Hi, we fly practice targets for air-defence crews, and the ranges want something faster than our propeller drones. I'd like us to build our own jet-powered target drone, unarmed and flown by autopilot, about 60 a year. It should reach 500 km/h, turn at 6 g, and stay up for half an hour when most of that is slow circuits. Crews also track it by eye, so give it at least 2 m of wingspan. In the nose it carries a radar reflector or a scoring set, up to 5 kg, on four M5 screws on a 150 mm circle. Nothing around that payload may block radar.

It leaves from the catapult we already own: 12 m stroke, 40 m/s at the end, 65 kg of aircraft at most. The carriage pulls through two fold-down posts on the centre line, 730 mm apart. Each post takes a 14 mm neck. There is also a support pad 380 mm out on each side. The ranges have no runway, only rough grass, and the drone has to come down there and fly again. If it loses its radio link, its autopilot or its main power, it must stop thrust and come down by itself. It works outdoors from -20 to 50 °C.

Two people bring it in a van with a load space 3.3 m long, 1.7 m wide and 1.2 m high, and put it together on site. I'm aiming for a build cost under €25,000 each, engines included, and no more than about €60,000 of tooling for the whole thing. How you make it and who supplies what is up to you.

The designer's answer:

## What launch, flight and landing ask

The dry budget is 34 kg. The parts as sized add up to nearer 39 kg, still to be weighed, so I use the heavier figure: 39 + 12.5 fuel + 5 payload = 56.5 kg.

- **Launch:** 40²/(2 × 12) = 67 m/s², and × 56.5 kg this is 3,800 N on one lug.
- **6 g turn:** 56.5 × 9.81 × 6 = 3,330 N. About a quarter, 850 N, falls on each outer wing panel.
- **Top speed:** 139 m/s gives a dynamic pressure of 11.8 kPa. I allow 480 N of side load on the fin at 5° of sideslip.
- **Landing:** about 44 kg with the fuel burnt.

## A wing without a tail, engines outside the body

| Choice | Taken | Alternative, and why it loses |
|---|---|---|
| Pitch control | Tailless, elevators on the wing | The wing panels end 2,785 mm aft of the nose. A 0.2 m tailplane half a metre behind them makes the drone about 3.5 m long; the van takes 3.3 m |
| Thrust | Two 240 N turbojets in pods | One such engine falls short of the roughly 320 N of drag at 500 km/h. One larger engine inside puts a hot pipe and an air duct through a plastic body full of fuel |
| Landing | Parachute and airbag | Wheels need a working autopilot and smooth ground, so a parachute would still be needed for failures |
| Skins | Formed plastic on wooden frames | Glass laminate is far stiffer, but 23 skins, hatches and sills × 60 is 1,380 lay-ups a year. Injection tools this large would break the tooling budget |

The drag figure is 6 m² of wetted surface × 0.003 friction × 1.5 for shape × 11.8 kPa.

The span is 2,400 mm, so the wings must come off for the van.

## Keeping the nose up with high engines

The pods sit 185 mm above the wing's chord plane, so straight thrust pushes the nose down. Fully loaded, the centre of mass is 255 mm ahead of the neutral point. At 40 m/s the drone would need 554 N × 0.255 m + 480 N × 0.185 m = 230 N·m of nose-up trim. The elevators give about 120 N·m and the ailerons, mixed in, 45 more.

Nozzles canted 15° upward press the tail down with 480 × sin 15° = 124 N. Acting 1.07 m behind the centre of mass, that gives 133 N·m. About 100 N·m is left for the elevators and ailerons; the extra lift that offsets this push adds up to 32. These trim figures are estimates until it flies.

## Wings that slide off two tubes

The main tube is 7075 aluminium, 30 mm across with a 3 mm wall. At the body's side it sees 850 N × 0.37 m = 315 N·m. With a section modulus of 1,565 mm³ that is 200 MPa, against a yield near 500. A 20 mm tube 230 mm behind it stops the wing twisting. Four M6 screws hold the wings. They pass through the tubes' outer ends, where there is little bending. The tubes stay in the body.

## Fin and engines on one metal beam

A 12 mm aluminium plate starts in the rear frame, runs through the tail frame and rises as a post for both pylons and the fin. At the post's foot the fin load gives 480 × 0.302 = 145 N·m. Over 50 × 12 mm that is 121 MPa; 6061-T6 yields near 275. Plywood would crush around this beam, so an aluminium doubler takes the tilting moment at the tail frame.

## Six servos of one kind

Each servo gives 2 N·m rated and 5 N·m peak, through 300:1 steel gears.

| Axis | Needed | Available |
|---|---|---|
| Elevator, full travel (slow flight) | 5.6 N·m | 2 × 3.7 = 7.4 N·m |
| Elevator, 5° at 500 km/h | 4.6 N·m | 2 × 2.1 = 4.2 rated, 10.5 peak, so for seconds only |
| Aileron | Less: shorter chord and travel | 4.2 N·m or more |
| Rudder, full travel (slow flight) | 2.0 N·m, scaled by chord squared | 2 N·m rated, 5 peak |
| Parachute latch | 0.3 × 190 N × 28 mm = 1.6 N·m of friction | 2 N·m |

The 18 mm arm and 38 mm horn give the wing surfaces their 2.1:1. The rudder's servo lies in the tail, because the fin is too thin for it near the rudder, and turns an 8 mm hexagon rod.

One lug locates each surface. The others have 2 mm of room a side: nylon 295 mm from the locating lug moves 295 × 0.0001 × 40 K = 1.2 mm.

## A nose without metal

A metal pitot tip, an aerial with its coax, and six steel screws in aluminium nuts would stand round the payload and block radar. So the tip is PA12, and the nose screws and their glued-in nuts are polyamide. The parachute's pull, 3,900 N on 44 kg, tugs the 0.7 kg nose forward with 0.7 × 3,900/44 = 62 N. Six M4 cores of 7.7 mm² hold about 1,400 N at 30 MPa in shear.

Both aerials are glued to the hinge frame, well behind the payload. In a steep turn the upright one lies flat, and the level one stands up.

## Getting down without a runway

The latch releases a sprung hatch. The airflow throws it off, and it draws the drogue, then a 13 m² canopy. For 6 m/s with 44 kg the canopy needs a drag coefficient of 1.5, which is a condition of purchase. The airbag's 0.35 m stroke needs 44 × (6²/0.7 + 9.81) = 2,700 N on average. I design for 3,900 N, because a bag doesn't push evenly.

The recovery controller has its own battery. When the autopilot's heartbeat stops, it cuts both engine supplies, opens the latch and fills the bag. The fuel valves close without power.

## What each family is made of

| Pieces | Material | Process and what it asks |
|---|---|---|
| Skins, hatches, sills, tub | PC-ABS, 2 mm | Vacuum forming: halves without undercuts, trimmed edges |
| Frames, ribs, spars, trays | Birch plywood, 6 and 4 mm | Laser: flat, with tenons and slots |
| Longerons | Spruce | Sawn, plain square |
| Control surfaces, fairings, edge strips, skids | PA12 | Laser sintering: open or drained cavities |
| Wing tubes, launch keel | 7075, 6061 | Sawn and drilled; the keel also tapped |
| Hinge lugs, horns, doublers | 7075 | Laser; pin and link holes finished after |
| Tail beam; pylons | 6061 | Laser and tapped; milled |
| Cowls | 3003 | Spun: round, then notched |
| Bands, hinge pins | 304 stainless | Cut and rolled; wire |
| Tanks | HDPE | Rotational moulding |
| Launch lugs; pitot tip | 303 stainless; PA12 | Turned from bar |

Engines, servos, parachute, airbag, controllers, pumps, valves, batteries and fasteners are bought.

The launch keel spreads the catapult's pull: 3,800 N over 14,500 mm² of glue, less the lugs' holes, is 0.26 MPa.

## Wires, fuel and building order

Looms run along both walls through holes in the frames. One plug at each wing root carries both of that wing's servo leads. Three 5.2 l tanks in series feed an air trap, then a pump and valve for each engine.

Frames are threaded onto the longerons, then tanks, trays and wiring go in before the skins close the body. Each wing servo comes out with its cover in the lower wing skin. The three loose equipment trays lift out through two crown hatches, and each front cowl slides forward past its hose and loom.

## Check against the brief

| Target | Verdict |
|---|---|
| 500 km/h | To be tested: 464 N of forward static thrust against about 320 N of drag; skin stiffness at that speed is unproved |
| 6 g | Missed with the payload aboard, by the trim estimates: it takes 3,330 N × 0.255 m = 850 N·m nose-up with full tanks and 2,590 N × 0.27 m = 700 with empty ones, and at 500 km/h elevators and ailerons, held to a fifth of that travel, give about 165 × (139/40)² / 5 = 400. More travel at speed, within the servos' peak torque, or a balance further aft has to be worked out. Else to be tested: the wing tubes carry it, skins and bonds are unproved |
| Half an hour | To be tested: 12.5 kg of fuel at about 0.16 kg/N·h allows 156 N on average, a third of full thrust |
| Span of 2 m | Met, 2.4 m |
| 5 kg payload, clear to radar | To be tested: the screws match, and nothing of the drone ahead of the nose frame is metal; the echo through the shell, the hold of the plastic screws and the radio range need tests |
| Catapult, 65 kg | To be tested: 56.5 kg by estimate, and posts and pads match, but the lug needs a proof load at the catapult's peak pull, which the buyer has yet to give; 3,800 N is the mean |
| Van | Met: 2.91 × 1.53 × 0.84 m, wings off, in 3.3 × 1.7 × 1.2 m; the 0.8 m wing panels stand beside the nose |
| Two people put it together | To be tested: each wing takes one plug and two screws |
| Landing and reuse | Missed with full tanks, else to be tested |
| Comes down by itself | To be tested on the bench |
| -20 to 50 °C | Missed by the long skins, else to be tested |
| €25,000 and €60,000 | Not costed, nor are the hours for 60 a year worked out; both come before tools are ordered. Formed skins, laser-cut frames and one servo type serve them |

**Weak spots still open on the first airframe:**

- Loaded balance is only 10 mm inside its forward limit. With the payload aboard and the tanks empty it is outside: (56.5 × 1,790 − 12.5 × 1,843)/44 = 1,775 mm against 1,780. Batteries must move aft, or ballast go into the tail.
- The rear parachute eye sees 3,900 N against a working load of 3,920 N. The larger canopy named below, reefed in proportion, would pull 3,900 × 16.7/13 = 5,000 N, so this eye and its hard point must be stronger. Both eyes need a proof load.
- A landing with full tanks comes at 6.8 m/s. That asks 56.5 × (6.8²/0.7 + 9.81) = 4,290 N of the bag, so the canopy must grow to 13 × 56.5/44 = 16.7 m² for 6 m/s, and bag and belly must take 3,900 × 56.5/44 = 5,000 N; the canopy's room, opening pull and weight ahead of the centre of mass have to be worked out.
- A flank skin wants to grow 1,728 × 0.00007 × 30 K = 3.6 mm on a hot day, and its 0.15 mm seams can't give that. The long skins must be split into shorter panels, and the sills and seam strips glued along them at the same frames, with seams and elastic glue lines worked out from -20 °C up to a red skin in full sun in 50 °C air; this costs some stiffness.
- Sills and splices under parachute and thrust loads, long nylon bonds, and heat beside the engines all need bench tests.

I haven't yet drawn the larger canopy, the stronger eye, bag and belly, the corrected balance, or the shorter skins, sills and seam strips into the model below. All of these hold up its release for flight.

design.py (build123d, millimetres) builds the pieces and their assembly, and ends with product, the parts list, where each made piece names the folder of its shop programs. Its other words: bodies: what moves as one, the first standing still; joins: how the copies of a body hold; joints: a tree, each at 0 in the pose drawn; stops: copies that meet at the end of a range; loops: pins that close a linkage; springs: their two ends; cables: drawn only; order: each copy with the way it comes from, and how far; show: about six seconds of the product at work; yearly: how many are made in a year; spec: the ratings, loads, sizes and flows of such a product; drives: what moves each axis; tools: tool points with their payload; balances: it walks, flies, swims or balances. Part 1 of 4:

FILE: design.py
"""Jet-powered training target: a tailless, twin-engined, parachute-recovered aircraft."""
import math
from bisect import bisect
from functools import cache
from itertools import accumulate

from build123d import *


# Airframe coordinates: origin at the nose tip, +y aft (stations), +x toward the left wing, z = 0 the chord plane.
CHORD_PLANE = 124  # above the floor, standing on its skids

# ---- Skin
SKIN = 2
BOND = 0.07  # least glue line; skins are bonded with an elastic, gap-filling adhesive that lets them move with heat
BUTT = 0.15 / 2  # on each side of a bonded seam between two panels
SEAM = 0.15  # on each side of a joint that comes apart
FIT = 0.24  # across a glued tenon or pin
HATCH_GAP, PAINT = 0.6, 0.05
CLOSE_M3, CLEAR_M3, CLEAR_M4, CLEAR_M5, CLEAR_M6 = 3.2, 3.4, 4.5, 5.5, 6.6  # ISO 273
RIVET_NUT = 6  # the hole for an M4 rivet nut
PRINT_WALL, PRINT_PLAY = 1.5, 0.2
LAP = 12  # of each panel on the strip, splice or cross sill behind its edge
FREE_BOND = 0.2  # glue line on the face of a formed piece that no tool touches
# Mould lines: the inner face of the skin.
# Fuselage rows: station, half width, height above and depth below the chord plane, height of the blend into the wing
FUSELAGE = [(8, 6, 6, 6, 0), (24, 13, 13, 13, 0), (100, 46, 43, 46, 0), (200, 78, 76, 73, 0), (300, 104, 107, 92, 0),
            (400, 126, 135, 105, 0), (550, 149, 172, 116, 0), (700, 158, 198, 118, 0), (900, 158, 221, 110, 0),
            (1100, 154, 234, 100, 50), (1260, 151, 238, 97, 110), (1600, 151, 238, 97, 170), (2020, 151, 238, 97, 180),
            (2200, 142, 223, 94, 175), (2400, 120, 191, 84, 156), (2600, 87, 149, 64, 126), (2700, 70, 127, 52, 110),
            (2800, 52, 100, 38, 90), (2860, 37, 76, 26, 60), (2900, 16, 46, 12, 40)]
# Aerofoil rows: place along the span, leading edge, trailing edge, greatest half thickness
WING = [(0, 830, 2836, 130), (100, 1120, 2832, 112), (160, 1295, 2826, 88), (220, 1465, 2816, 67), (280, 1618, 2805, 53),
        (340, 1730, 2794, 44), (400, 1798, 2785, 40), (460, 1843, 2781, 38), (580, 1932, 2774, 34)]
PANEL = [(400, 1798, 2785, 40), (1180, 2380, 2738, 13.5)]
FIN = [(60, 1990, 2880, 60), (140, 2000, 2893, 40), (200, 2050, 2895, 29), (235, 2130, 2892, 24), (270, 2240, 2888, 21),
       (340, 2385, 2879, 17), (455, 2507, 2864, 12.5), (600, 2612, 2845, 8.5), (720, 2700, 2830, 4.5)]
FULLNESS = 0.33  # how much fuller than an ellipse the fuselage is
BELLY_BLEND = (100, 375)  # span over which the shallow belly becomes the symmetric wing
RUN_OUT, SKIRT = 402, 10  # beyond the trim lines the mould line rounds off, and runs on past the parting plane
LOFT_STATIONS = [*range(420, 1140, 40), *range(1140, 1680, 30), *range(1680, 1960, 20), *range(1960, 2740, 30), 2734, 2754, 2776]
NOSE_STATIONS = [10, 24, 40, 60, 85, 115, *range(150, 430, 35), 428, 460, 490]

# ---- Panel joints
NOSE_TIP, NOSE_JOINT, BELLY_JOINT, DECK_END, TAIL_JOINT, TAIL_END = 24, 460, 1748, 2188, 2760, 2900  # joints
CONE_SPAN, ROOT, TIP_JOINT, HALF_SPAN = 68, 400, 1163, 1200
FIN_ROOT, FIN_JOINT, FIN_TOP, DORSAL_START, DORSAL_JOINT = 270, 650, 720, 2176, 2470
SPINE, LEDGE, FIN_SLOT = 100, 14, 7  # half width of the hatches, of the sill under their edges, of the slot under the fin
CROWN = {"battery hatch": (460, 844), "front bridge": (844, 916), "parachute hatch": (918, 1238), "middle bridge": (1240, 1308),
         "avionics hatch": (1308, 1748), "service hatch": (1748, 2114), "rear bridge": (2114, DECK_END)}
CROSS_SILLS = {which: (max(y - LAP, NOSE_JOINT + 6), y + LAP) for which, y in  # each lies against a frame
               zip(("nose", "front", "middle", "service", "rear"), (*CROWN["battery hatch"], *CROWN["avionics hatch"], CROWN["service hatch"][1]))}
SCREWED_HATCHES = ("battery hatch", "avionics hatch", "service hatch")
HATCH_SCREW_SPAN, HATCH_SCREW_INSET = 92, 45
AERIAL, LEVEL_AERIAL, UPRIGHT_AERIAL = (3.8, 165, 0.8), (0, 132), (-94, 32)  # size; span and height of their middles on the hinge frame
SKID_SPAN, SKID_WIDTH, SKID_RAMP, SKID = 64, 10, 30, (1690, 2084)  # under two frames, and under the centre of mass however it is loaded

# ---- Structure
PLY, TRAY = 6, 4
NOSE_FRAME, LATCH_FRAME, HINGE_FRAME, MAIN_FRAME, REAR_FRAME, TAIL_FRAME = NOSE_JOINT, 900, 1290, 2170, 2560, 2754
TANK_FRAMES, TANK_WINDOW = (1510, 1730, 1950), (100, 144)
LONGERON, LOWER_LONGERON, UPPER_LONGERON = 12, (118, 26), (108, 106)  # side; span and height
NOSE_AXIS, NOSE_WINDOW, PAYLOAD_CIRCLE, NOSE_COUPLING, BULKHEAD_HOLE = 22, 88, 75, (62, 102), 8
SPIGOT, SPIGOT_FLANGE, NOSE_RIM, NOSE_SCREWS = 28, 9, 14, [(50, 1), (122, 1), (75, -1)]  # the screws: span, and upper or lower shell
NOSE_RING = NOSE_FRAME - SPIGOT - PLY - 4
SEAM_STRIPS = {"nose": (85, NOSE_RING - 1, 2.5, 2 * BOND), "body": (NOSE_FRAME + PLY + 1, TANK_FRAMES[1] - 1, SKIN, 2 * FREE_BOND)}  # from, to, wall, glue line
FLOOR, FLOOR_WIDTH, DECK, DECK_WIDTH, DECK_TENON = -60, 140, 120, 176, 60  # heights of the undersides
BATTERY_TRAY, BATTERY_STOP, STOP_TENON = (510, 850), (80, 20), 40
TRAY_LEVEL = LOWER_LONGERON[1] + LONGERON / 2
LOOM_HOLE, ENGINE_LOOM_HOLE, RUDDER_LEAD_HEIGHT, PLUG_HOLE = (98, 136), (24, 112), -13, 18
ROOT_RIB, ROOT_RIB_END, TAIL_FRAME_SPAN = 380, 2715, 150
KEEL_WEB, KEEL_WEB_HEIGHTS, KEEL_TENON = 50, (-40, 60), 30
SPINE_WEB, SPINE_TENONS = 20, {MAIN_FRAME: 186, REAR_FRAME: 136}
JOINERS = {"main": (2250, 30, 766), "rear": (2480, 20, 592)}  # station, diameter, half length
JOINER_WALLS = {"main": 3, "rear": 1.5}
BLOCK, BLOCK_WALL, NUT_FLOOR, NUT_FLATS, NUT_POCKET = 28, 6, 3, 10, 6
WING_RIBS = {"root": ROOT + 2 * SEAM, "inner": 580, "middle": 754, "outer": 830, "tip": TIP_JOINT - PLY}
WING_SCREWS = {"main": WING_RIBS["middle"] - BLOCK / 2, "rear": WING_RIBS["inner"] - BLOCK / 2}  # at the joiners' ends, where these are not bent
SPAR, WING_END, TENON = 2410, 2600, 8
REAR_SPAR = WING_END - PLY
WING_PLUG, PLUG_SIZE, PLUG_ENDS, PLUG_ROOM = 2440, (22, 8), (-14, 22), (30, 22)  # the ends of socket and plug, from the centre rib's outer face
TIP_SCREWS = (2450, 2560)
PILOT, SCREW_FLOOR = 2.1, 3.5  # tapping screws 2.9 x 9.5: hole in the plywood, and what lies under the head
BEAM, BEAM_HEIGHTS, POST, POST_NECK, POST_SHOULDER, POST_TOP = 12, (40, 95), (2700, 2750), 2738, 215, 410
BEAM_TENON, BEAM_SCREWS, BEAM_THREAD, BEAM_PLATE, DOUBLER_SCREWS = 35, (58, 77), 12, (36, 56, 4), [(42, 28), (-42, 28), (20, 88), (-20, 88)]
FIN_RIBS = {"root": FIN_ROOT + 2 * SEAM, "middle": 394, "top": FIN_JOINT - PLY}
FIN_SPAR, FIN_PEG, COLLAR, COLLAR_SEAT = TAIL_JOINT - PLY, 2400, 24, 8.5
FIN_SCREWS = [(2709, 288), (2729, 288)]
CONE_SCREWS = [(-29, 58), (29, 58), (-18, -28), (18, -28)]
HARD_POINT, HARD_POINT_PITCH, DOUBLER, EYE_HOLE, EYE_THREAD, EYE_SHANK, EYE_COLLAR, EYE_RING = (40, 34, 26), 26, 2, 32, 10, 15, (25, 8), 26
EYE_BAY = HARD_POINT[1] + 2 * DOUBLER
HARD_POINTS = {"front": (LATCH_FRAME, 199), "rear": (MAIN_FRAME, 208)}  # under the eyes for hoist and parachute: the frame behind each, and its height
EYES = {which: (0, frame - EYE_BAY / 2, z + HARD_POINT[2] / 2) for which, (frame, z) in HARD_POINTS.items()}
EYE_FRAMES = {which: frame - EYE_BAY - PLY for which, (frame, _) in HARD_POINTS.items()}
EYE_FRAME_FOOT = 92
# The launcher's carriage takes the lugs on two posts that fold down at the end of its stroke, and has a pad under each centre rib.
KEEL, KEEL_DEPTH, KEEL_ENDS, LUG_STATIONS, LUG_HEIGHT = 20, 15, (1262, 2030), (1278, 2008), 17
# Lightening slots of the ribs, and of the frames by their stations: middle, length and height
LIGHTENING = {"centre rib": [(1875, 0, 110, 32), (2063, 0, 180, 48), (2345, 0, 110, 36)], "root rib": [(1930, 0, 140, 36), (2110, 0, 180, 46)],
              "inner rib": [(2100, 0, 200, 38)], "middle rib": [(2160, 0, 90, 22)], "outer rib": [(2280, 0, 190, 24)],
              LATCH_FRAME: [(40, 122, 60, 34)], HINGE_FRAME: [(40, 160, 60, 40)], TANK_FRAMES[0]: [(155, 5, 44, 56)], TANK_FRAMES[1]: [(205, 2, 130, 52)],
              TANK_FRAMES[2]: [(245, 0, 210, 50)],
              # These two frames carry the wings: their slots are short, with a post between them
              MAIN_FRAME: [(210, 12, 60, 36), (300, 2, 60, 36)], REAR_FRAME: [(200, 5, 50, 18), (290, 0, 50, 18)]}

# ---- Controls
WING_HINGE, RUDDER_HINGE = 2618, 2772
SURFACE_LENGTH, TRAILING_EDGE = 377, 1.6
ELEVATOR, AILERON, RUDDER = 402, 783, 271  # where each begins
HINGE_LUGS, RUDDER_LUGS = (38, 134, 333), (38, 198, 333)
LUG, HINGE_PIN, PIN_LENGTH, PIN_SEAT, PIN_DEPTH = 4, 3, 340, 4, 13.8  # the last two below the mouth of the bore
LUG_PLAY, HEAT_PLAY = 0.3, 2  # on each side of the lug that locates a surface, and of its other lugs
HINGE_BLOCK = (16, 18, 12)  # span, height and depth
SERVO_CASE, SERVO_HOLES, SERVO_OFFSET = (40, 20, 38), (48, 10), 10  # standard servo pocket; its middle from the shaft
SERVO_TOP, SERVO_DISC = 12, 19  # above the mounting face
DISC, DISC_CIRCLE = 20, 14
ARM, HORN, ARM_PLATE, ARM_HUB, ARM_EYE = 18, 38, 4, 11, 5  # arm and horn gear a wing servo down 2.1 to 1, and more toward full travel
HORN_SEAT, HORN_ROOT = HINGE_LUGS[1] + LUG / 2 + 0.5, (-6, 34)  # beside the middle hinge
WING_SURFACES = {"aileron": AILERON, "elevator": ELEVATOR}
SERVO_SPANS = {which: start + HORN_SEAT - SERVO_DISC for which, start in WING_SURFACES.items()}  # mounting faces: arm and horn lie in one plane
WING_SERVO, SERVO_HATCH, COVER_SHIFT, COVER_SCREWS, ROD_EXIT, HOOD = 2530, 80, 6, (39, 29), (2574, 16), 30
COVER = WING_SERVO + SERVO_OFFSET
BALL, BALL_CENTRE, BALL_LENGTH, ROD_END, PUSHROD = 9, 7, 10.5, 24, 55
LINK_OFFSET = SERVO_DISC + ARM_PLATE + BALL_CENTRE  # from the mounting face to the pushrod
LINK_LEAN = math.degrees(math.asin((HORN - ARM) / (WING_HINGE - WING_SERVO)))  # arm and horn lean forward, square to the pushrod
RUDDER_SHELF, SHELF_WIDTH, COUPLING, ROD_FLATS, ROD_PLAY = 8, 84, 16, 8, 0.06
TILLER, TILLER_HUB, TILLER_BLADE, TILLER_SCREWS, TILLER_SEAT, POCKET_PLAY, END_PLAY = 12, 7.5, (34, 8), (15, 28), 7, 0.2, 0.4
AILERON_TRAVEL, ELEVATOR_TRAVEL, RUDDER_TRAVEL, LATCH_TRAVEL, HATCH_TRAVEL = 20, 25, 25, 70, 125

# ---- Engines
POD_SPAN, POD_HEIGHT, POD_RADIUS, COWL = 100, 185, 74, 0.8
LIP, COWL_START, PYLON, COWL_END, ENGINE = 25, 2575, 2725, 2880, 2564
ENGINE_RADIUS, ENGINE_LENGTH = 54, 346
NOZZLE, NOZZLE_CANT = 290, 15  # the jets leave upward, so that thrust from the high pods lifts the nose
COWLS = {"front": (PYLON - COWL_START - SEAM, 58, 46), "rear": (COWL_END - PYLON - SEAM, 53, 44)}  # length, radius at the small end, of the mouth
COWL_NOTCHES = {"front": (29, 82, 3), "rear": (29, 23.5, 3)}  # the front cowl slides off past hose and loom
COWL_BAND, COWL_SCREW, COWL_SCREW_ANGLES = 25, 7, (102, 258)
PYLON_WIDTH, PYLON_NECK, SADDLE, EAR_FACE, EAR_BACK, PYLON_GRIP, PYLON_FILLET = 44, 26, 8, -7, -26, 19, 9
PYLON_FOOT = BEAM / 2 - POD_SPAN
PYLON_SCREWS = [(-12, 6), (12, -6)]
BAND, BAND_WIDTH, BAND_PITCH, BAND_SCREW, BAND_EAR, BAND_LEG = 2, 12, 32, 62.5, 68, 2
POD_HOSE, POD_LOOM, GROMMET = 2650, 2672, 16  # the hole passes the loom's plug

# ---- Parachute system
TUB, TUB_FLOOR, TUB_SIZE, TUB_FLANGE, TUB_DRAFT, TUB_DRAIN = 1090, -8, (172, 218), (228, 270), 4, 6
TUB_LEVEL = UPPER_LONGERON[1] + LONGERON / 2 + 2 * BOND
PACK = (164, 210, 188)
AIRBAG, AIRBAG_WIDTH, AIRBAG_SOLE, AIRBAG_SCREWS, AIRBAG_FOOT = (1620, 1980), 110, -121, (1655, 1935), 3
BLOWER, BLOWER_HOLE, AIRBAG_LEAD = (-36, 1680), 34, -76
CATCH_SCREWS, TONGUE_SCREWS = (938, 951), (1180, 1204)
LATCH_HEIGHT, LATCH_REACH, CATCH = 172, 28, 931
HATCH_HINGE = (1240, 240.5)  # the centre of the tongue's arc, just over the hatch's aft edge
TONGUE, TONGUE_SECTION, TONGUE_ARC, TONGUE_PLAY = 22, (24, 8), (202, 118), 0.3
BRACKET, BRACKET_SCREWS, ARBOR, ARBOR_SIZE = 6, [(-8, -42), (26, -42)], (-2, -22), (10, 24)
SPRING_WIRE, SPRING_RADIUS, SPRING_PITCH, SPRING_ANGLE, SPRING_LEGS, SPRING_START, SPRING_PRELOAD = 1.8, 7, 2, 2155, (51, 45), 33, 90

# ---- Fuel and equipment
TANK, TANK_WALL, TANK_DRAFT, TANK_EDGE, TANK_PORT, ELBOW = (216, 200, 140), 3, 2, 18, 70, 11  # 5.2 litres each
TANKS, VENT, TANK_HOLE, FUEL_BORE, FUEL_HOSE = (1623, 1843, 2063), (40, 1400), 14, 6, 9
TANK_PAD, PAD_CORNER, PAD_SPAN, FILLER, FILLER_HOLE, FILLER_STUB = (28, 60, 10), 5, 68, (62, 2300), 16, 14  # the pads are squeezed to 7
DRAIN_SPAN = -22
DRAINS = (700, VENT[1], 1560, TANKS[2], *[y + 2 * PLY for y in (LATCH_FRAME, MAIN_FRAME, REAR_FRAME)])  # at the low points of the bays
STATIC_PORT, STATIC_HOLE, STATIC_TEE = (100, 1150), 6, -66
STUB, SLEEVE, STATIC_BODY, FILLER_BODY = 10, 14, 4, 22  # lengths on the hose fittings
TANK_TOP = FLOOR + TRAY + TANK[2]
STRAP, STRAP_WIDTH = 1.5, 20
BATTERY, FLIGHT_PACKS, ENGINE_PACKS = (44, 135, 30), 600, 760
PACK_SOCKET, PACK_PLUG, FUSE_HOLDER = (25, 8), (5.2, 10.2, 6), (12, 16, 22)  # the socket's place on the pack, and its height
DECK_TOP = DECK + TRAY
UNIT_LEVEL = DECK_TOP + TRAY
TRAYS, TRAY_SIZE, HAND_HOLE, TRAY_FIXINGS = dict(zip(("avionics", "controller", "pump"), TANKS)), (164, 200), (136, 182), (76, (-80, 20))
TEE_NUTS = {3: (4.2, 3.5, 10, 1), 5: (6.5, 5.5, 15, 1.2)}  # barrel and its length, flange and its thickness
BOARD, BOARD_SIZE, BOARD_CORNER, BOARD_HOLES, SPACER = 1425, (110, 80, 1.6), 3, (100, 70), 5
BOARD_PLUGS = {"left pack": (34, -28), "sense": (0, -35), "right pack": (-34, -28), "left aileron": (40, 6), "left elevator": (24, 6),
               "rudder": (8, 6), "recovery": (-8, 6), "right elevator": (-24, 6), "right aileron": (-40, 6), "controller": (0, 32)}
SWITCH, SWITCH_THREAD, SWITCH_BODY, SWITCH_NECK = (126, 600), 22, (43, 43, 62), 8
FOOT = 2.5
UNITS = {"Flight controller": ((50, 84, 20), [(30, 1613)]), "Data link": ((40, 70, 18), [(-34, 1613)]),
         "Engine controller": ((44, 70, 22), [(32, 1830), (-32, 1830)]), "Air trap": ((50, 90, 50), [(0, 2070)]),
         "Fuel pump": ((30, 56, 30), [(52, 2040), (-52, 2040)]), "Fuel valve": ((26, 24, 30), [(52, 2125), (-52, 2125)]),
         "Recovery controller": ((40, 80, 24), [(69, 740)]), "Recovery battery": ((40, 70, 20), [(-69, 740)])}  # size, places on the trays

SIDES = (1, -1)  # left and right, or upper and lower
ABOVE, BELOW = (Align.CENTER, Align.CENTER, Align.MIN), (Align.CENTER, Align.CENTER, Align.MAX)


def between(rows, s):
    """The row at s, on a fair curve through the given rows that never overshoots them."""
    k = min(max(bisect([r[0] for r in rows], s) - 1, 0), len(rows) - 2)
    step = rows[k + 1][0] - rows[k][0]
    t, out = (s - rows[k][0]) / step, []
    for c in range(1, len(rows[0])):
        rate = [(rows[j + 1][c] - rows[j][c]) / (rows[j + 1][0] - rows[j][0]) for j in (max(k - 1, 0), k, min(k + 1, len(rows) - 2))]
        p, q = (2 * a * b / (a + b) if a * b > 0 else 0 for a, b in zip(rate, rate[1:]))
        out.append((1 - t) ** 2 * ((1 + 2 * t) * rows[k][c] + t * step * p) + t * t * ((3 - 2 * t) * rows[k + 1][c] + (t - 1) * step * q))
    return out


@cache
def fuselage_row(y):
    return between(FUSELAGE, y)


def solve(rising, low, high):
    """Where a rising function passes zero."""
    for _ in range(40):
        middle = (low + high) / 2
        low, high = (low, middle) if rising(middle) > 0 else (middle, high)
    return high


def four_digit(c):
    """Thickness of a four-digit aerofoil at this share of the chord, 1 at its thickest."""
    return 2.969 * c ** 0.5 - 1.26 * c - 3.516 * c ** 2 + 2.843 * c ** 3 - 1.03 * c ** 4


def height_squared(x, y, side):
    """Square of the blended body's height above (side 1) or depth below (side -1) the chord plane; negative outside its plan."""
    x = abs(x)
    half, high, low, blend = fuselage_row(y)
    square = high ** 2 * (1 - (x / half) ** 2) * (1 + FULLNESS * (x / half) ** 2)
    if blend > 0:
        nose, tail, thick = between(WING, x)
        c = (y - nose) / (tail - nose)
        wing = thick ** 2 * (four_digit(c) ** 2 if c > 0 else 2.969 ** 2 * c)
        wing -= (thick * four_digit(max(c, 0.3))) ** 2 * (max(x - RUN_OUT, 0) / 60) ** 3
        square /= 1 + max(-square, 0) / blend ** 2
        square = max(square, wing) + max(blend ** 2 - abs(square - wing), 0) ** 3 / (6 * blend ** 4)
    t = min(max((x - BELLY_BLEND[0]) / (BELLY_BLEND[1] - BELLY_BLEND[0]), 0), 1)
    return square * (1 if side > 0 else low / high + (1 - low / high) * t * t * (3 - 2 * t)) ** 2


def body_height(x, y, side=1):
    return side * max(height_squared(x, y, side), 0) ** 0.5


def body_normal(x, y, side=1):
    return Vector(height_squared(x - 0.05, y, side) - height_squared(x + 0.05, y, side),
                  height_squared(x, y - 0.05, side) - height_squared(x, y + 0.05, side), 0.2 * body_height(x, y, side)).normalized()


def body_point(x, y, depth, side=1):
    """The point of station y, over span x of the mould line, that lies this deep under the outside of the skin."""
    n = body_normal(x, y, side)
    return Vector(x, y, body_height(x, y, side)) + Vector(n.X, 0, n.Z) * ((SKIN - depth) / (1 - n.Y ** 2))


def on_skin(x, y, depth=0, side=1):
    """A plane that touches the skin there, its z pointing out."""
    n = body_normal(x, y, side)
    return Plane(Vector(x, y, body_height(x, y, side)) + n * (SKIN - depth), x_dir=Vector(0, 1, 0).cross(n), z_dir=n)


@cache
def spread(y, side, count=30):
    """Places across a half section from the centre line to the rim, closer together where it turns."""
    rim = solve(lambda x: -height_squared(x, y, side), 0, WING[-1][0])
    fine = [Vector(x, body_height(x, y, side)) for x in (rim * math.sin(k * math.pi / 300) for k in range(151))]
    run = [0, *accumulate((b - a).length * (1 + 3 * math.exp((k - 150) / 14)) for k, (a, b) in enumerate(zip(fine, fine[1:])))]
    marks = [(bisect(run, s) - 1, s) for s in (run[-1] * k / count for k in range(count))]
    return [rim * math.sin((k + (s - run[k]) / (run[k + 1] - run[k])) * math.pi / 300) for k, s in marks] + [rim]


def curve(points):
    return Edge.make_spline([Vector(p) for p in points], parameters=list(range(len(points))))


def straights(*points):
    return [Edge.make_line(a, b) for a, b in zip(points, points[1:])]


def both_sides(points):
    return [Vector(-p.X, p.Y, p.Z) for p in points[:0:-1]] + points


def half_section(y, places, side, depth):
    """Points from the centre line to the rim, and on past the parting plane."""
    points = [body_point(x, y, depth, side) for x in places]
    return points + [points[-1] + Vector(0.1 * k * k, 0, -side * k * SKIRT / 2) for k in (1, 2)]


def arch(points):
    """A section through points from the centre line outward, mirrored and closed by a floor."""
    points = both_sides(points)
    return Wire([curve(points), *straights(points[-1], points[0])])


@cache
def centre_body(side, depth):
    """Upper or lower half of the fuselage with both root fairings."""
    return Solid.make_loft([arch(half_section(y, spread(y, side), side, depth)) for y in LOFT_STATIONS])


@cache
def crown_body(depth):
    """The same along the crown only."""
    return Solid.make_loft([arch([body_point(122 * math.sin(k / 10) / math.sin(1), y, depth) for k in range(11)]) for y in LOFT_STATIONS if y < 2250])


@cache
def nose_body(side, depth):
    return Solid.make_loft([arch(half_section(y, spread(y, side, 16), side, depth)) for y in NOSE_STATIONS])


def aerofoil(rows, s, t):
    """Station and half thickness: t runs from the trailing edge on one side (-1) round the nose (0) to it on the other (1)."""
    nose, tail, thick = between(rows, s)
    return Vector(nose + (tail - nose) * t * t, math.copysign(thick * four_digit(t * t), t))


def foil_point(rows, s, t, depth, span=0):
    """The point of section s this deep under the skin's outside; with span, of a square-edged plate that reaches so much further."""
    along = (aerofoil(rows, s, t + 1e-4) - aerofoil(rows, s, t - 1e-4)).normalized()
    out = Vector(-along.Y, along.X)
    slope = out.dot(aerofoil(rows, s + 0.5, t) - aerofoil(rows, s - 0.5, t))
    return aerofoil(rows, s, t) + out * ((SKIN - depth) * math.hypot(1, slope) + min(slope * span, 0))


def foil_half(rows, s, y, depth=SKIN):
    """Half thickness at station y, well aft of the leading edge."""
    nose, tail, thick = between(rows, s)
    return thick * four_digit((y - nose) / (tail - nose)) + SKIN - depth


def foil_plane(rows, s):
    """Where section s lies: its x is the station."""
    return Plane((0, 0, s), x_dir=(0, 1, 0), z_dir=(0, 0, 1)) if rows is FIN else Plane.YZ.offset(s)


def foil_body(rows, places, depth):
    """The wing panel or the fin through sections at these places."""
    sections = [[foil_plane(rows, s).from_local_coords(foil_point(rows, s, k / 14, depth)) for k in range(-14, 15)] for s in places]
    return Solid.make_loft([Wire([curve(points), *straights(points[-1], points[0])]) for points in sections])


@cache
def panel_body(depth):
    return foil_body(PANEL, (380, 1185), depth)


@cache
def fin_body(depth):
    return foil_body(FIN, (*range(250, 350, 10), *range(350, 680, 20)), depth)


@cache
def dorsal_body(depth):
    return foil_body(FIN, range(30, 290, 15), depth)


def slab(x=(-1300, 1300), y=(-50, 3000), z=(-300, 800)):
    """A block between two values on each axis."""
    x, y, z = sorted(x), sorted(y), sorted(z)
    return Solid.make_box(x[1] - x[0], y[1] - y[0], z[1] - z[0], Plane((x[0], y[0], z[0])))


def across(y):
    """The plane of a frame's aft face, looking forward: its x is the span, its y the height."""
    return Plane.XZ.offset(-y)


def hand(side):
    """Turns a piece of the left side over to the right."""
    return Rot(0, 0 if side > 0 else 180, 0)


# ======== Formed skins

def skin_panel(outside, inside, trim, holes=()):
    with BuildPart() as panel:
        add(outside & trim)
        add(inside, mode=Mode.SUBTRACT)
        for plane, diameter in holes:
            with Locations(plane):
                Cylinder(diameter / 2, 20, mode=Mode.SUBTRACT)
    return panel.part


def nose_screws(depth=0, shells=SIDES):
    return [on_skin(s * x, NOSE_FRAME - SPIGOT / 2, depth, shell) for x, shell in NOSE_SCREWS if shell in shells for s in SIDES]


def nose_holes(side):
    return [(plane, CLEAR_M4) for plane in nose_screws(0, [side])]


def make_nose_shell(side):
    return skin_panel(nose_body(side, 0), nose_body(side, SKIN), slab(y=(NOSE_TIP + BOND, NOSE_JOINT - SEAM), z=(side * BUTT, side * 300)), nose_holes(side))


BELLY = {"front": (NOSE_JOINT + SEAM, BELLY_JOINT - BUTT), "rear": (BELLY_JOINT + BUTT, TAIL_JOINT - BOND)}


def belly_holes(which):
    holes = [*[(0, y, 21) for y in LUG_STATIONS], (*VENT, 8), *[(DRAIN_SPAN, y, 6) for y in DRAINS], (*BLOWER, BLOWER_HOLE),
             *[(0, y, CLEAR_M5) for y in AIRBAG_SCREWS], *[(x, y, STATIC_HOLE) for x, y in pair(*STATIC_PORT)]]
    return [(on_skin(x, y, side=-1), diameter) for x, y, diameter in holes if BELLY[which][0] < y < BELLY[which][1]]


def make_belly(which):
    return skin_panel(centre_body(-1, 0), centre_body(-1, SKIN), slab((-ROOT, ROOT), BELLY[which], (-300, -BUTT)), belly_holes(which))


def flank_holes(side):
    return [(on_skin(*SWITCH), SWITCH_THREAD + 0.5)] if side > 0 else []


def make_flank(side):
    trim = slab((side * SPINE, side * ROOT), (NOSE_JOINT + SEAM, DECK_END - BUTT), (BUTT, 300))
    return skin_panel(centre_body(1, 0), centre_body(1, SKIN), trim, flank_holes(side))


def back_holes(side):
    return [(on_skin(*FILLER), FILLER_HOLE)] if side > 0 else []


def make_back(side):
    trim = slab((side * FIN_SLOT, side * ROOT), (DECK_END + BUTT, TAIL_JOINT - BOND), (BUTT, 300))
    return skin_panel(centre_body(1, 0), centre_body(1, SKIN), trim, back_holes(side))


def seam_points(y, depth, reach):
    """Points across the left side seam, from this far below it to as far above, this deep under the outside of the skin."""
    heights = [(reach * k / 4, 1 if k >= 0 else -1) for k in range(-4, 5)]
    return [body_point(solve(lambda x: z * z - height_squared(x, y, side), 0, WING[-1][0]), y, depth, side) for z, side in heights]


def make_seam_strip(which, side):
    """Lies behind the seam between upper and lower skin, and lines their edges up."""
    start, end, wall, bond = SEAM_STRIPS[which]
    count, sections = round((end - start) / 30), []
    for y in (start + (end - start) * k / count for k in range(count + 1)):
        outer, inner = (seam_points(y, SKIN + bond + depth, LAP + 4) for depth in (0, wall))
        sections.append(Wire([curve(outer), *straights(outer[-1], inner[-1]), curve(inner[::-1]), *straights(inner[0], outer[0])]))
    with BuildPart() as strip:
        add(Solid.make_loft(sections) & slab(z=(-LAP, LAP)))
        if side < 0:
            mirror(about=Plane.YZ, mode=Mode.REPLACE)
    return strip.part


SILL_TOP, SILL_UNDERSIDE = SKIN + BOND, 2 * SKIN + BOND
CROSS_SILL_TOP = SILL_UNDERSIDE + FREE_BOND


def hatch_screws(name, depth=0, sides=SIDES):
    start, end = CROWN[name]
    return [on_skin(side * HATCH_SCREW_SPAN, y, depth) for side in sides for y in (start + HATCH_SCREW_INSET, end - HATCH_SCREW_INSET)]


def sill_holes(side):
    return [(plane, RIVET_NUT) for name in SCREWED_HATCHES for plane in hatch_screws(name, SILL_TOP, [side])]


def make_sill(side):
    trim = slab((SPINE - LEDGE, SPINE + LEDGE), (NOSE_JOINT + SEAM, MAIN_FRAME + PLY))
    left = skin_panel(crown_body(SILL_TOP), crown_body(SILL_UNDERSIDE), trim, sill_holes(1))
    return left if side > 0 else left.mirror(Plane.YZ)


def crown_holes(name):
    if name in ("front bridge", "rear bridge"):
        return [(Plane(body_point(0, EYES[name.split()[0]][1], 0)), EYE_HOLE)]
    if name == "parachute hatch":
        return [(on_skin(0, y), CLOSE_M3) for y in CATCH_SCREWS + TONGUE_SCREWS]
    return [(plane, CLEAR_M4) for plane in hatch_screws(name)] if name in SCREWED_HATCHES else []


def make_crown_panel(name):
    """A hatch, or a fixed bridge behind a hatch."""
    start, end = CROWN[name]
    edge, butt = (HATCH_GAP, HATCH_GAP) if "hatch" in name else (2 * BUTT, BUTT)
    return skin_panel(crown_body(0), crown_body(SKIN), slab((edge - SPINE, SPINE - edge), (start + butt, end - butt)), crown_holes(name))


def under_wing(side, x, y, depth=0):
    """A plane that touches the lower wing skin there, its z pointing out."""
    out = Vector(side * (foil_half(PANEL, x - 0.5, y) - foil_half(PANEL, x + 0.5, y)), foil_half(PANEL, x, y - 0.5) - foil_half(PANEL, x, y + 0.5), -1)
    return Plane((side * x, y, -foil_half(PANEL, x, y)), z_dir=out).offset(SKIN - depth)


def cover_screws(which, side, depth=0):
    middle = SERVO_SPANS[which] + COVER_SHIFT
    return [under_wing(side, middle + u * COVER_SCREWS[0], COVER + v * COVER_SCREWS[1], depth) for u in SIDES for v in SIDES]


def wing_holes(side, face):
    upright = [(x, JOINERS[which][0], 14) for which, x in WING_SCREWS.items()]
    upright += [hole for x in SERVO_SPANS.values() for hole in ((x + LINK_OFFSET, *ROD_EXIT), (x + COVER_SHIFT, COVER, SERVO_HATCH))]
    holes = [(Plane((side * x, y, -foil_half(PANEL, x, y, -3)), z_dir=(0, 0, -1)), diameter) for x, y, diameter in upright]
    return holes + [(plane, RIVET_NUT) for which in SERVO_SPANS for plane in cover_screws(which, side)] if face < 0 else []


def wing_body(side, depth):
    return panel_body(depth) if side > 0 else panel_body(depth).mirror(Plane.YZ)


def make_wing_skin(side, face):
    trim = slab((side * WING_RIBS["root"], side * (TIP_JOINT - SEAM)), (0, WING_END), (face * BUTT, face * 100))
    return skin_panel(wing_body(side, 0), wing_body(side, SKIN), trim, wing_holes(side, face))


def in_fairing(side, y, z):
    """A plane in the middle of the fin root fairing's wall, its z pointing out."""
    out = Vector(side, foil_half(FIN, z, y - 0.5) - foil_half(FIN, z, y + 0.5), foil_half(FIN, z - 0.5, y) - foil_half(FIN, z + 0.5, y))
    return Plane((side * foil_half(FIN, z, y, PRINT_WALL / 2), y, z), z_dir=out)


def fin_holes(side):
    return [(Plane((foil_half(FIN, z, y, -1), y, z), z_dir=(1, 0, 0)), 9) for y, z in FIN_SCREWS if side > 0]


def make_fin_skin(side):
    return skin_panel(fin_body(0), fin_body(SKIN), slab((side * BUTT, side * 100), (0, TAIL_JOINT), (FIN_RIBS["root"], FIN_JOINT - BOND)), fin_holes(side))


# ======== Printed fairings

def dorsal_fairing(start, end):
    with BuildPart() as fairing:
        add(dorsal_body(0) & slab(y=(start, end), z=(70, FIN_ROOT)))
        add(dorsal_body(PRINT_WALL) & slab(y=(DORSAL_START + 3, 3000), z=(60, FIN_ROOT - 3)), mode=Mode.SUBTRACT)
        add(centre_body(1, -BOND), mode=Mode.SUBTRACT)
    return fairing.part


def make_dorsal_fairing():
    with BuildPart() as fairing:
        add(dorsal_fairing(DORSAL_START, DORSAL_JOINT))  # it begins behind the rear eye
        with Locations((0, FIN_PEG, FIN_ROOT)):
            Cylinder(5, 9, align=ABOVE)
        chamfer(fairing.edges().sort_by(Axis.Z)[-1], 1)
    return fairing.part


def make_fin_root_fairing():
    with BuildPart() as fairing:
        add(dorsal_fairing(DORSAL_JOINT + BOND, TAIL_JOINT - SEAM))
        with Locations((0, sum(POST) / 2, FIN_ROOT)):
            Box(BEAM + 0.6, POST[1] - POST[0] + 0.6, 8, mode=Mode.SUBTRACT)
        with BuildSketch(Plane.YZ):
            with Locations((PYLON, POD_HEIGHT)):
                Rectangle(PYLON_WIDTH + 1, PYLON_NECK + 1)
            with Locations((POD_HOSE, POD_HEIGHT), (POD_LOOM, POD_HEIGHT)):
                Circle(GROMMET / 2)
        extrude(amount=60, both=True, mode=Mode.SUBTRACT)
    return fairing.part


def cone_section(y, depth):
    half, high, low, _ = (size + SKIN - depth for size in fuselage_row(y))
    turns = [(math.sin(k * math.pi / 12), -math.cos(k * math.pi / 12)) for k in range(24)]
    points = [(half * u, y, (high if v > 0 else low) * v * (1 + FULLNESS * u * u) ** 0.5) for u, v in turns]
    return Wire([Edge.make_spline(points, periodic=True, parameters=list(range(25)))])


@cache
def cone_body(depth):
    start, end = TAIL_JOINT - 10, TAIL_END - 2 * depth
    return Solid.make_loft([cone_section(start + (end - start) * k / 5, depth) for k in range(6)])


def make_tail_cone():
    with BuildPart() as room:
        add(cone_body(PRINT_WALL))
        add(dorsal_body(PRINT_WALL) & slab(y=(TAIL_JOINT - 5, TAIL_END - 30), z=(50, FIN_ROOT - 3)))
        with Locations(across(TAIL_END)), Locations(*CONE_SCREWS):
            Cylinder(5, TAIL_END - TAIL_JOINT + 20, align=ABOVE, mode=Mode.SUBTRACT)
    with BuildPart() as cone:
        add(cone_body(0))
        add(dorsal_body(0) & slab(y=(TAIL_JOINT - 5, 3000), z=(40, FIN_ROOT)))
        extrude(Pos(-CONE_SPAN, 0, 0) * Face(trailing_section(CONE_SPAN, 0)), CONE_SPAN - 2 * SEAM, both=True)
        split(bisect_by=across(TAIL_JOINT), keep=Keep.BOTTOM)
        add(room.part, mode=Mode.SUBTRACT)
        with Locations(Plane((0, TAIL_END, 0), x_dir=(1, 0, 0), z_dir=(0, 1, 0))), Locations(*[(x, -z) for x, z in CONE_SCREWS]):
            CounterBoreHole(CLEAR_M3 / 2, 3.5, TAIL_END - TAIL_JOINT - SCREW_FLOOR, TAIL_END - TAIL_JOINT)
        with BuildSketch(Plane.XY.offset(FIN_ROOT)):
            SlotCenterPoint((0, TAIL_JOINT), (0, RUDDER_HINGE), ROD_FLATS + 3)
        extrude(amount=-4, mode=Mode.SUBTRACT)
    return cone.part


def trailing_section(x, depth):
    """The wedge that carries the root fairing on to the trailing edge."""
    top, bottom = (body_point(x, TAIL_JOINT, depth, side).Z for side in SIDES)
    end = TAIL_JOINT + (between(WING, x)[1] - TAIL_JOINT) * (0.7 if depth else 1)
    corners = [(TAIL_JOINT + BOND - depth / 5, bottom), (end, -TRAILING_EDGE / 2), (end, TRAILING_EDGE / 2), (TAIL_JOINT + BOND - depth / 5, top)]
    return Wire.make_polygon([(x, y, z) for y, z in corners])


def make_root_trailing_edge(side):
    with BuildPart() as edge:
        add(Solid.make_loft([trailing_section(x, 0) for x in (CONE_SPAN, 76, 88, 104, 130, 170, 220, 300, ROOT)], ruled=True))
        add(Solid.make_loft([trailing_section(x, PRINT_WALL) for x in (72, 82, 96, 120, 160, 210)], ruled=True), mode=Mode.SUBTRACT)
        if side < 0:
            mirror(about=Plane.YZ, mode=Mode.REPLACE)
    return edge.part


def cap_section(rows, s, swell, shorten=0, depth=0, reach=1):
    """An aerofoil section made thicker or thinner, and shorter at both ends."""
    nose, tail, _ = between(rows, s)
    points = [foil_point(rows, s, reach * k / 14, depth) for k in range(-14, 15)]
    points = [foil_plane(rows, s).from_local_coords((p.X + shorten * (nose + tail - 2 * p.X) / (tail - nose), p.Y * swell)) for p in points]
    return Wire([curve(points), *straights(points[-1], points[0])])


def make_wing_tip():
    """The thickened end piece, which takes the knock of a landing."""
    step = (HALF_SPAN - TIP_JOINT) / 4
    with BuildPart() as room:
        add(Solid.make_loft([cap_section(PANEL, x, 1, 2, SKIN, 0.95) for x in (TIP_JOINT - 1, HALF_SPAN - 10)]))
        with Locations(Plane.YZ.offset(TIP_JOINT)), Locations(*[(y, 0) for y in TIP_SCREWS]):
            Cylinder(5.5, 80, mode=Mode.SUBTRACT)
    with BuildPart() as tip:
        add(Solid.make_loft([cap_section(PANEL, TIP_JOINT + k * step, *row) for k, row in enumerate([(1, 0), (1.14, 0), (1.18, 0), (1, 1), (0.45, 5)])]))
        add(room.part, mode=Mode.SUBTRACT)
        with Locations(Plane.YZ.offset(HALF_SPAN)), Locations(*[(y, 0) for y in TIP_SCREWS]):
            CounterBoreHole(CLEAR_M3 / 2, 3.5, HALF_SPAN - TIP_JOINT - SCREW_FLOOR, HALF_SPAN - TIP_JOINT)
    return tip.part


def make_fin_tip():
    step = (FIN_TOP - FIN_JOINT) / 4
    with BuildPart() as tip:
        add(Solid.make_loft([cap_section(FIN, FIN_JOINT + k * step, *row) for k, row in enumerate([(1, 0), (1, 0), (1, 0), (0.92, 1), (0.5, 7)])]))
        add(Solid.make_loft([cap_section(FIN, z, 0.9, 8, SKIN, 0.74) for z in (FIN_JOINT - 1, FIN_TOP - 16)]), mode=Mode.SUBTRACT)
    return tip.part


def make_skid(side):
    top, sole = -80, -CHORD_PLANE
    with BuildPart() as skid:
        with BuildSketch(Plane.YZ.offset(side * SKID_SPAN)) as outline:
            Polygon((SKID[0], top), (SKID[0] + SKID_RAMP, sole), (SKID[1] - SKID_RAMP, sole), (SKID[1], top), align=None)
            fillet(outline.vertices().group_by(Axis.Y)[0], 40)
        extrude(amount=SKID_WIDTH / 2, both=True)
        add(centre_body(-1, -BOND), mode=Mode.SUBTRACT)
    return skid.part


def make_edge_strip(rows, start, end):
    """A crescent behind the leading edge between two ribs; both skins are bonded over it."""
    body = (fin_body if rows is FIN else panel_body)(SKIN + BOND)
    places = [start + BOND + (end - start - 2 * BOND) * k / 8 for k in range(9)]
    edge = [foil_plane(rows, s).from_local_coords((between(rows, s)[0] + LAP, 0)) for s in places]
    ahead = [Vector(p.X, 0, p.Z) for p in (edge[-1], edge[0])]
    with BuildPart() as strip:
        extrude(Face(Wire([curve(edge), *straights(edge[-1], *ahead, edge[0])])), 50, both=True)
        add(body, mode=Mode.INTERSECT)
        with Locations((0, LAP * (2 if rows is FIN else 1) / 3, 0)):
            add(body, mode=Mode.SUBTRACT)
    return strip.part


def bay_strips(rows, ribs):
    """The strips of a wing or the fin, from the root outward."""
    places = list(ribs.values())
    return [make_edge_strip(rows, start + PLY, end) for start, end in zip(places, places[1:])]


SPLICES = {"belly": (BELLY_JOINT, -1, (KEEL / 2 + 1, 335)), "back": (DECK_END, 1, (SPINE_WEB + PLY + 1, ROOT_RIB - 1))}  # station, half of the body, span


def make_splice(which, side):
    """Lies against a frame, behind the cross joint between two panels."""
    y, half, span = SPLICES[which]
    left = skin_panel(centre_body(half, SILL_TOP), centre_body(half, SILL_TOP + PRINT_WALL), slab(span, (y - LAP + BOND, y + LAP), (0, half * 300)))
    return left if side > 0 else left.mirror(Plane.YZ)


def make_cross_sill(which):
    """Passes under both sills, and carries the seal under a hatch's end."""
    start, end = CROSS_SILLS[which]
    return skin_panel(crown_body(CROSS_SILL_TOP), crown_body(CROSS_SILL_TOP + PRINT_WALL), slab((-SPINE, SPINE), (start + BOND, end - BOND)))


def make_hatch_seal(which):
    """Sponge tape from sill to sill, drawn squeezed from 3 to 2."""
    start, end = CROSS_SILLS[which]
    return skin_panel(crown_body(SKIN), crown_body(CROSS_SILL_TOP), slab((LEDGE - SPINE, SPINE - LEDGE), (start + 1, end - 1)))


def nose_hoop(start, end, depth):
    """The inside of the nose between two stations, this deep under the outside of its skin."""
    sections = []
    for y in (start, (start + end) / 2, end):
        upper, lower = ([body_point(x, y, depth, side) for x in spread(y, side, 16)] for side in SIDES)
        sections.append(Wire([curve(both_sides(upper)), curve(both_sides(lower[:-1] + upper[-1:])[::-1])]))
    return Solid.make_loft(sections)


def make_nose_spigot():
    """Bonded to the nose frame. The nose slides over it, and is screwed to it from outside."""
    with BuildPart() as spigot:
        add(nose_hoop(NOSE_FRAME - SPIGOT, NOSE_FRAME, SILL_TOP))
        add(nose_hoop(NOSE_FRAME - SPIGOT - 1, NOSE_FRAME - PRINT_WALL, SILL_UNDERSIDE), mode=Mode.SUBTRACT)
        add(nose_hoop(NOSE_FRAME - SPIGOT / 2, NOSE_FRAME + 1, SILL_TOP + SPIGOT_FLANGE), mode=Mode.SUBTRACT)
        with Locations(*nose_screws(SILL_TOP)):
            Cylinder((RIVET_NUT + PRINT_PLAY) / 2, 8, mode=Mode.SUBTRACT)
    return spigot.part


def make_servo_cover(which, side):
    """Carries a wing servo on two posts, hoods its arm, and comes out of the wing with it."""
    face = SERVO_SPANS[which]
    with BuildPart() as spigot:
        with Locations((face + COVER_SHIFT, COVER, 0)):
            Cylinder(SERVO_HATCH / 2 - 0.4, 60, align=BELOW)
        add(panel_body(SKIN + 1), mode=Mode.SUBTRACT)
        for way in SIDES:
            add(slab((face - 12, face), (COVER + way * (SERVO_CASE[0] / 2 + 0.3), COVER + way * 31), (-60, 9)))
        with Locations(Plane.YZ.offset(face)), Locations((WING_SERVO, 0)), Locations(*SERVO_SCREWS):
            Hole(PILOT / 2, 9)
    with BuildPart() as cover:
        with Locations((face + COVER_SHIFT, COVER, 0)):
            Cylinder(SERVO_HATCH / 2 + 16, 60, align=BELOW)
        add(panel_body(-BOND), mode=Mode.SUBTRACT)
        add(spigot.part)
        add(panel_body(-SKIN), mode=Mode.INTERSECT)
        for wall, mode in ((PRINT_WALL, Mode.ADD), (0, Mode.SUBTRACT)):
            with BuildSketch(Plane((face + LINK_OFFSET - 4.5, WING_SERVO, 0), x_dir=(0, 1, 0), z_dir=(1, 0, 0))) as outline:
                Polygon((-32 - 2 * wall, -12), (-12 - wall, -HOOD - wall), (23 - wall, -HOOD - wall), (23 - wall, -12), align=None)
                fillet(outline.vertices().group_by(Axis.Y)[0].sort_by(Axis.X)[0], 10 + wall)
            hood = extrude(amount=13 + wall, both=True, mode=Mode.PRIVATE)
            add(hood - panel_body(-SKIN / 2) if wall else hood, mode=mode)
        add(slab((face + LINK_OFFSET - 5, face + LINK_OFFSET + 5), (WING_SERVO + 22, WING_END)), mode=Mode.SUBTRACT)
        with Locations(*cover_screws(which, 1)):
            Cylinder(CLEAR_M4 / 2, 10, mode=Mode.SUBTRACT)
        if side < 0:
            mirror(about=Plane.YZ, mode=Mode.REPLACE)
    return cover.part


PITOT = [(2, 0), (15.3, NOSE_TIP), (12.9, NOSE_TIP + 10), (2.5, NOSE_TIP + 20)]  # radius and station: point, shoulder, spigot, hose stub
PITOT_PORT, PITOT_STEP, PITOT_BORE, PITOT_BULGE = 2, 16, 3, 90


def make_pitot_tip():
    point, shoulder, spigot, stub = PITOT
    with BuildPart() as tip:
        with BuildSketch(Plane.XZ):
            with BuildLine():
                RadiusArc(point, shoulder, -PITOT_BULGE)
                Polyline(shoulder, (spigot[0], shoulder[1]), spigot, (stub[0], spigot[1]), stub, (PITOT_BORE / 2, stub[1]),
                         (PITOT_BORE / 2, PITOT_STEP), (PITOT_PORT / 2, PITOT_STEP - 0.3), (PITOT_PORT / 2, 0), point)
            make_face()
        revolve(axis=Axis.Z)
    return tip.part


# ======== Frames, ribs and trays: flat in XY

def plate(sketch, thickness):
    with BuildPart() as flat:
        extrude(sketch, thickness, dir=(0, 0, 1))
    return flat.part


def frame_point(x, y, depth, side=1):
    """A point on the square edge of a frame, which touches the skin with one of its two faces."""
    n = body_normal(x, y, side)
    p = body_point(x, y, depth + max(n.Y, 0) * PLY, side)
    return Vector(p.X, p.Z)


def face_up(edges):
    face = Face(Wire(edges))
    return face if face.normal_at().Z > 0 else -face


def frame_outline(y, inset=0):
    upper, lower = ([frame_point(x, y, SKIN + BOND + inset, side) for x in spread(y, side)] for side in SIDES)
    return face_up([curve(both_sides(upper)), curve(both_sides(lower[:-1] + upper[-1:]))])


def sill_notch(y):
    seat = [frame_point(SPINE + (LEDGE + 3) * k / 2 + 2, y, SILL_UNDERSIDE + HATCH_GAP) for k in range(-2, 3)]
    return face_up([curve(seat), *straights(seat[-1], seat[-1] + Vector(10, 10), seat[0] + Vector(0, 20), seat[0])])


def seam_notch(y):
    seat = [Vector(p.X, p.Z) for p in seam_points(y, SILL_UNDERSIDE + 3 * FIT, LAP + 3)]
    return face_up([curve(seat), *straights(seat[-1], seat[-1] + Vector(30, 6), seat[0] + Vector(30, -6), seat[0])])


def pair(x, z):
    return [(x, z), (-x, z)]


def lightening(which):
    """The lightening slots of a rib, or those of a frame on both of its sides."""
    with BuildSketch() as slots:
        for u, v, length, width in LIGHTENING[which]:
            with Locations(*([(u, v)] if isinstance(which, str) else pair(u, v))):
                SlotOverall(max(length, width), min(length, width), rotation=0 if length > width else 90)
    return slots.sketch


KEEL_LEVEL = body_height(KEEL / 2, sum(KEEL_ENDS) / 2, -1) + BOND

def frame_blank(y, half=ROOT_RIB):
    """A frame's outline, with what passes through all frames near that station."""
    with BuildSketch() as blank:
        add(frame_outline(y))
        if spread(y, 1)[-1] > half:
            Rectangle(2 * half, 600, mode=Mode.INTERSECT)
            if half == ROOT_RIB:
                Rectangle(2 * (half + PLY), TENON)
        if NOSE_FRAME <= y <= MAIN_FRAME:
            add([sill_notch(y), -sill_notch(y).mirror(Plane.YZ)], mode=Mode.SUBTRACT)
        if SEAM_STRIPS["body"][0] < y < SEAM_STRIPS["body"][1]:
            add([seam_notch(y), -seam_notch(y).mirror(Plane.YZ)], mode=Mode.SUBTRACT)
        if y in LIGHTENING:
            add(lightening(y), mode=Mode.SUBTRACT)
        for first, last, place in ((NOSE_FRAME, REAR_FRAME, LOWER_LONGERON), (LATCH_FRAME, MAIN_FRAME, UPPER_LONGERON)):
            if first <= y <= last:
                with Locations(*pair(*place)):
                    Rectangle(LONGERON + FIT, LONGERON + FIT, mode=Mode.SUBTRACT)
        for height in (z for which, (frame, z) in HARD_POINTS.items() if y in (frame, EYE_FRAMES[which])):
            with Locations(*pair(HARD_POINT_PITCH / 2, height)):
                Circle(CLEAR_M5 / 2, mode=Mode.SUBTRACT)
        if KEEL_ENDS[0] < y < KEEL_ENDS[1]:
            with Locations((0, KEEL_LEVEL)):
                Rectangle(KEEL + FIT, 2 * KEEL_DEPTH + FIT, mode=Mode.SUBTRACT)
            with Locations((DRAIN_SPAN, KEEL_LEVEL)):
                Circle(5, mode=Mode.SUBTRACT)  # limber hole
        if y in (MAIN_FRAME, REAR_FRAME):
            with Locations(*pair(KEEL_WEB + PLY / 2, 0)):
                Rectangle(PLY + FIT, KEEL_TENON + FIT, mode=Mode.SUBTRACT)
            with Locations(*pair(SPINE_WEB + PLY / 2, SPINE_TENONS[y])):
                Rectangle(PLY + FIT, TENON + FIT, mode=Mode.SUBTRACT)
        if y >= REAR_FRAME:
            with Locations((0, sum(BEAM_HEIGHTS) / 2)):
                Rectangle(BEAM + FIT, (BEAM_TENON if y == REAR_FRAME else BEAM_HEIGHTS[1] - BEAM_HEIGHTS[0]) + FIT, mode=Mode.SUBTRACT)
            with Locations((0, RUDDER_SHELF - PLY / 2)):
                Rectangle(SHELF_WIDTH + FIT, PLY + FIT, mode=Mode.SUBTRACT)
            with Locations((0, RUDDER_LEAD_HEIGHT)):
                Circle(PLUG_HOLE / 2, mode=Mode.SUBTRACT)
    return blank.sketch


SERVO_SCREWS = [(SERVO_OFFSET + x * SERVO_HOLES[0] / 2, y * SERVO_HOLES[1] / 2) for x in SIDES for y in SIDES]
PAYLOAD_NUTS = [(PAYLOAD_CIRCLE * u, NOSE_AXIS + PAYLOAD_CIRCLE * v) for u, v in ((1, 0), (0, 1), (-1, 0), (0, -1))]


def servo_pocket():
    """Standard servo: 40 x 20 with holes on 48 x 10, about its shaft."""
    with BuildSketch() as pocket:
        with Locations((SERVO_OFFSET, 0)):
            Rectangle(SERVO_CASE[0] + 0.4, SERVO_CASE[1] + 0.4)
        with Locations(*SERVO_SCREWS):
            Circle(PILOT / 2)
    return pocket.sketch


def make_nose_ring():
    with BuildSketch() as ring:
        add(frame_outline(NOSE_RING))
        add(frame_outline(NOSE_RING, NOSE_RIM), mode=Mode.SUBTRACT)
    return plate(ring.sketch, PLY)


def make_nose_frame():
    """The reflector or scoring set is screwed to its four ears from ahead, and reaches forward into the nose."""
    with BuildSketch() as frame:
        add(frame_blank(NOSE_FRAME))
        with Locations((0, NOSE_AXIS)):
            Circle(NOSE_WINDOW, mode=Mode.SUBTRACT)
            with PolarLocations(PAYLOAD_CIRCLE + 7, 4):
                Circle(20)
        with Locations(*PAYLOAD_NUTS):
            Circle(TEE_NUTS[5][0] / 2, mode=Mode.SUBTRACT)
        with Locations(NOSE_COUPLING):
            Circle(BULKHEAD_HOLE / 2, mode=Mode.SUBTRACT)
    return plate(frame.sketch, PLY)


def bay_bulkhead(y):
    with BuildSketch() as frame:
        add(frame_blank(y))
        with Locations((0, 20)):
            RectangleRounded(170, 140, 35, mode=Mode.SUBTRACT)
        with Locations(*pair(*LOOM_HOLE)):
            Circle(12, mode=Mode.SUBTRACT)
    return frame.sketch


def make_latch_frame():
    pocket = servo_pocket()
    with BuildSketch() as frame:
        add(bay_bulkhead(LATCH_FRAME))
        with Locations((0, LATCH_HEIGHT)):
            add(pocket, mode=Mode.SUBTRACT)
    return plate(frame.sketch, PLY)


def make_hinge_frame():
    with BuildSketch() as frame:
        add(bay_bulkhead(HINGE_FRAME))
        with Locations((0, HATCH_HINGE[1])), Locations(*BRACKET_SCREWS):
            Circle(CLEAR_M4 / 2, mode=Mode.SUBTRACT)
        with Locations((0, DECK + TRAY / 2)):
            Rectangle(DECK_TENON + FIT, TRAY + FIT, mode=Mode.SUBTRACT)
        with Locations((0, STATIC_TEE)):
            Circle(BULKHEAD_HOLE / 2, mode=Mode.SUBTRACT)
    return plate(frame.sketch, PLY)


def deck_window(sill, side=90, shoulder=148, top=172):
    """The opening over the deck; it is small where the frame carries an eye."""
    corners = [(side, sill), (side, shoulder), (side + shoulder - top, top)]
    with BuildSketch() as window:
        Polygon(*corners, *[(-x, z) for x, z in corners[::-1]], align=None)
        fillet(window.vertices().filter_by(lambda v: v.Y > sill + 1), 6)
    return window.sketch


def make_eye_frame(which):
    """A half frame ahead of a hard point, so that the eye is held at both ends."""
    y, window = EYE_FRAMES[which], deck_window(0)
    with BuildSketch() as frame:
        add(bay_bulkhead(y) if which == "front" else frame_blank(y) - window)
        split(bisect_by=Plane.ZX.offset(EYE_FRAME_FOOT))
    return plate(frame.sketch, PLY)


def make_eye_doubler(which):
    """Bonded to the frame on each side of a hard point: it takes the two screws, and spreads their load over the plywood."""
    height, window = HARD_POINTS[which][1], deck_window(0)
    with BuildSketch() as doubler:
        if which == "front":
            add(frame_outline(EYE_FRAMES[which], 1))
            with Locations((0, height - HARD_POINT[2] / 2 - 1)):
                Rectangle(120, 100, align=(Align.CENTER, Align.MIN), mode=Mode.INTERSECT)
        else:
            add(frame_outline(MAIN_FRAME, 1))
            add([window, sill_notch(MAIN_FRAME), -sill_notch(MAIN_FRAME).mirror(Plane.YZ)], mode=Mode.SUBTRACT)
            split(bisect_by=Plane.ZX.offset(DECK - 4))
        with Locations(*pair(HARD_POINT_PITCH / 2, height)):
            Circle(CLEAR_M5 / 2, mode=Mode.SUBTRACT)
    return plate(doubler.sketch, DOUBLER)


def make_tank_frame(y):
    """Carries the tank floor in a slot, the tanks' pads beside its lower window, and the equipment deck in its upper one."""
    window = deck_window(DECK) if y == MAIN_FRAME else deck_window(DECK, 96, 152, 200)
    with BuildSketch() as frame:
        add(frame_blank(y))
        add(window, mode=Mode.SUBTRACT)
        with Locations((0, FLOOR + TRAY / 2)):
            Rectangle(FLOOR_WIDTH + FIT, TRAY + FIT, mode=Mode.SUBTRACT)
        with Locations((0, 32)):
            RectangleRounded(70 if y == MAIN_FRAME else TANK_WINDOW[0], TANK_WINDOW[1], 12, mode=Mode.SUBTRACT)
        if y == TANK_FRAMES[0]:
            with Locations((BLOWER[0], AIRBAG_LEAD)):
                Circle(6, mode=Mode.SUBTRACT)
    return plate(frame.sketch, PLY)


def make_rear_frame():
    with BuildSketch() as frame:
        add(frame_blank(REAR_FRAME))
        with Locations(*pair(*ENGINE_LOOM_HOLE)):
            Circle(12, mode=Mode.SUBTRACT)
    return plate(frame.sketch, PLY)


def make_tail_frame():
    with BuildSketch() as frame:
        add(frame_blank(TAIL_FRAME, TAIL_FRAME_SPAN))
        with Locations(*CONE_SCREWS):
            Circle(PILOT / 2, mode=Mode.SUBTRACT)
        with Locations(*DOUBLER_SCREWS):
            Circle(CLEAR_M4 / 2, mode=Mode.SUBTRACT)
    return plate(frame.sketch, PLY)


def make_tail_doubler():
    """Bonded and bolted to the tail frame: its slot takes the fin's tilting moment from the tail beam."""
    with BuildSketch() as doubler:
        add(frame_outline(TAIL_FRAME, 1))
        with Locations((0, RUDDER_SHELF + 8)):
            Rectangle(110, 200, align=(Align.CENTER, Align.MIN), mode=Mode.INTERSECT)
        with Locations((0, sum(BEAM_HEIGHTS) / 2)):
            Rectangle(BEAM + FIT, BEAM_HEIGHTS[1] - BEAM_HEIGHTS[0] + FIT, mode=Mode.SUBTRACT)
        with Locations(*DOUBLER_SCREWS, *CONE_SCREWS):
            Circle(CLEAR_M4 / 2, mode=Mode.SUBTRACT)
    return plate(doubler.sketch, BEAM_PLATE[2])


def make_beam_plate():
    """Clamps the rear frame against the tail beam's shoulders."""
    with BuildSketch() as washer:
        with Locations((0, sum(BEAM_HEIGHTS) / 2)):
            RectangleRounded(*BEAM_PLATE[:2], 8)
        with Locations(*[(0, z) for z in BEAM_SCREWS]):
            Circle(CLEAR_M5 / 2, mode=Mode.SUBTRACT)
    return plate(washer.sketch, BEAM_PLATE[2])


LONGERON_LENGTHS = {"lower": REAR_FRAME + PLY - NOSE_FRAME, "upper": MAIN_FRAME + PLY - LATCH_FRAME}


def make_longeron(which):
    with BuildPart() as longeron:
        Box(LONGERON, LONGERON_LENGTHS[which], LONGERON, align=(Align.CENTER, Align.MIN, Align.CENTER))
    return longeron.part
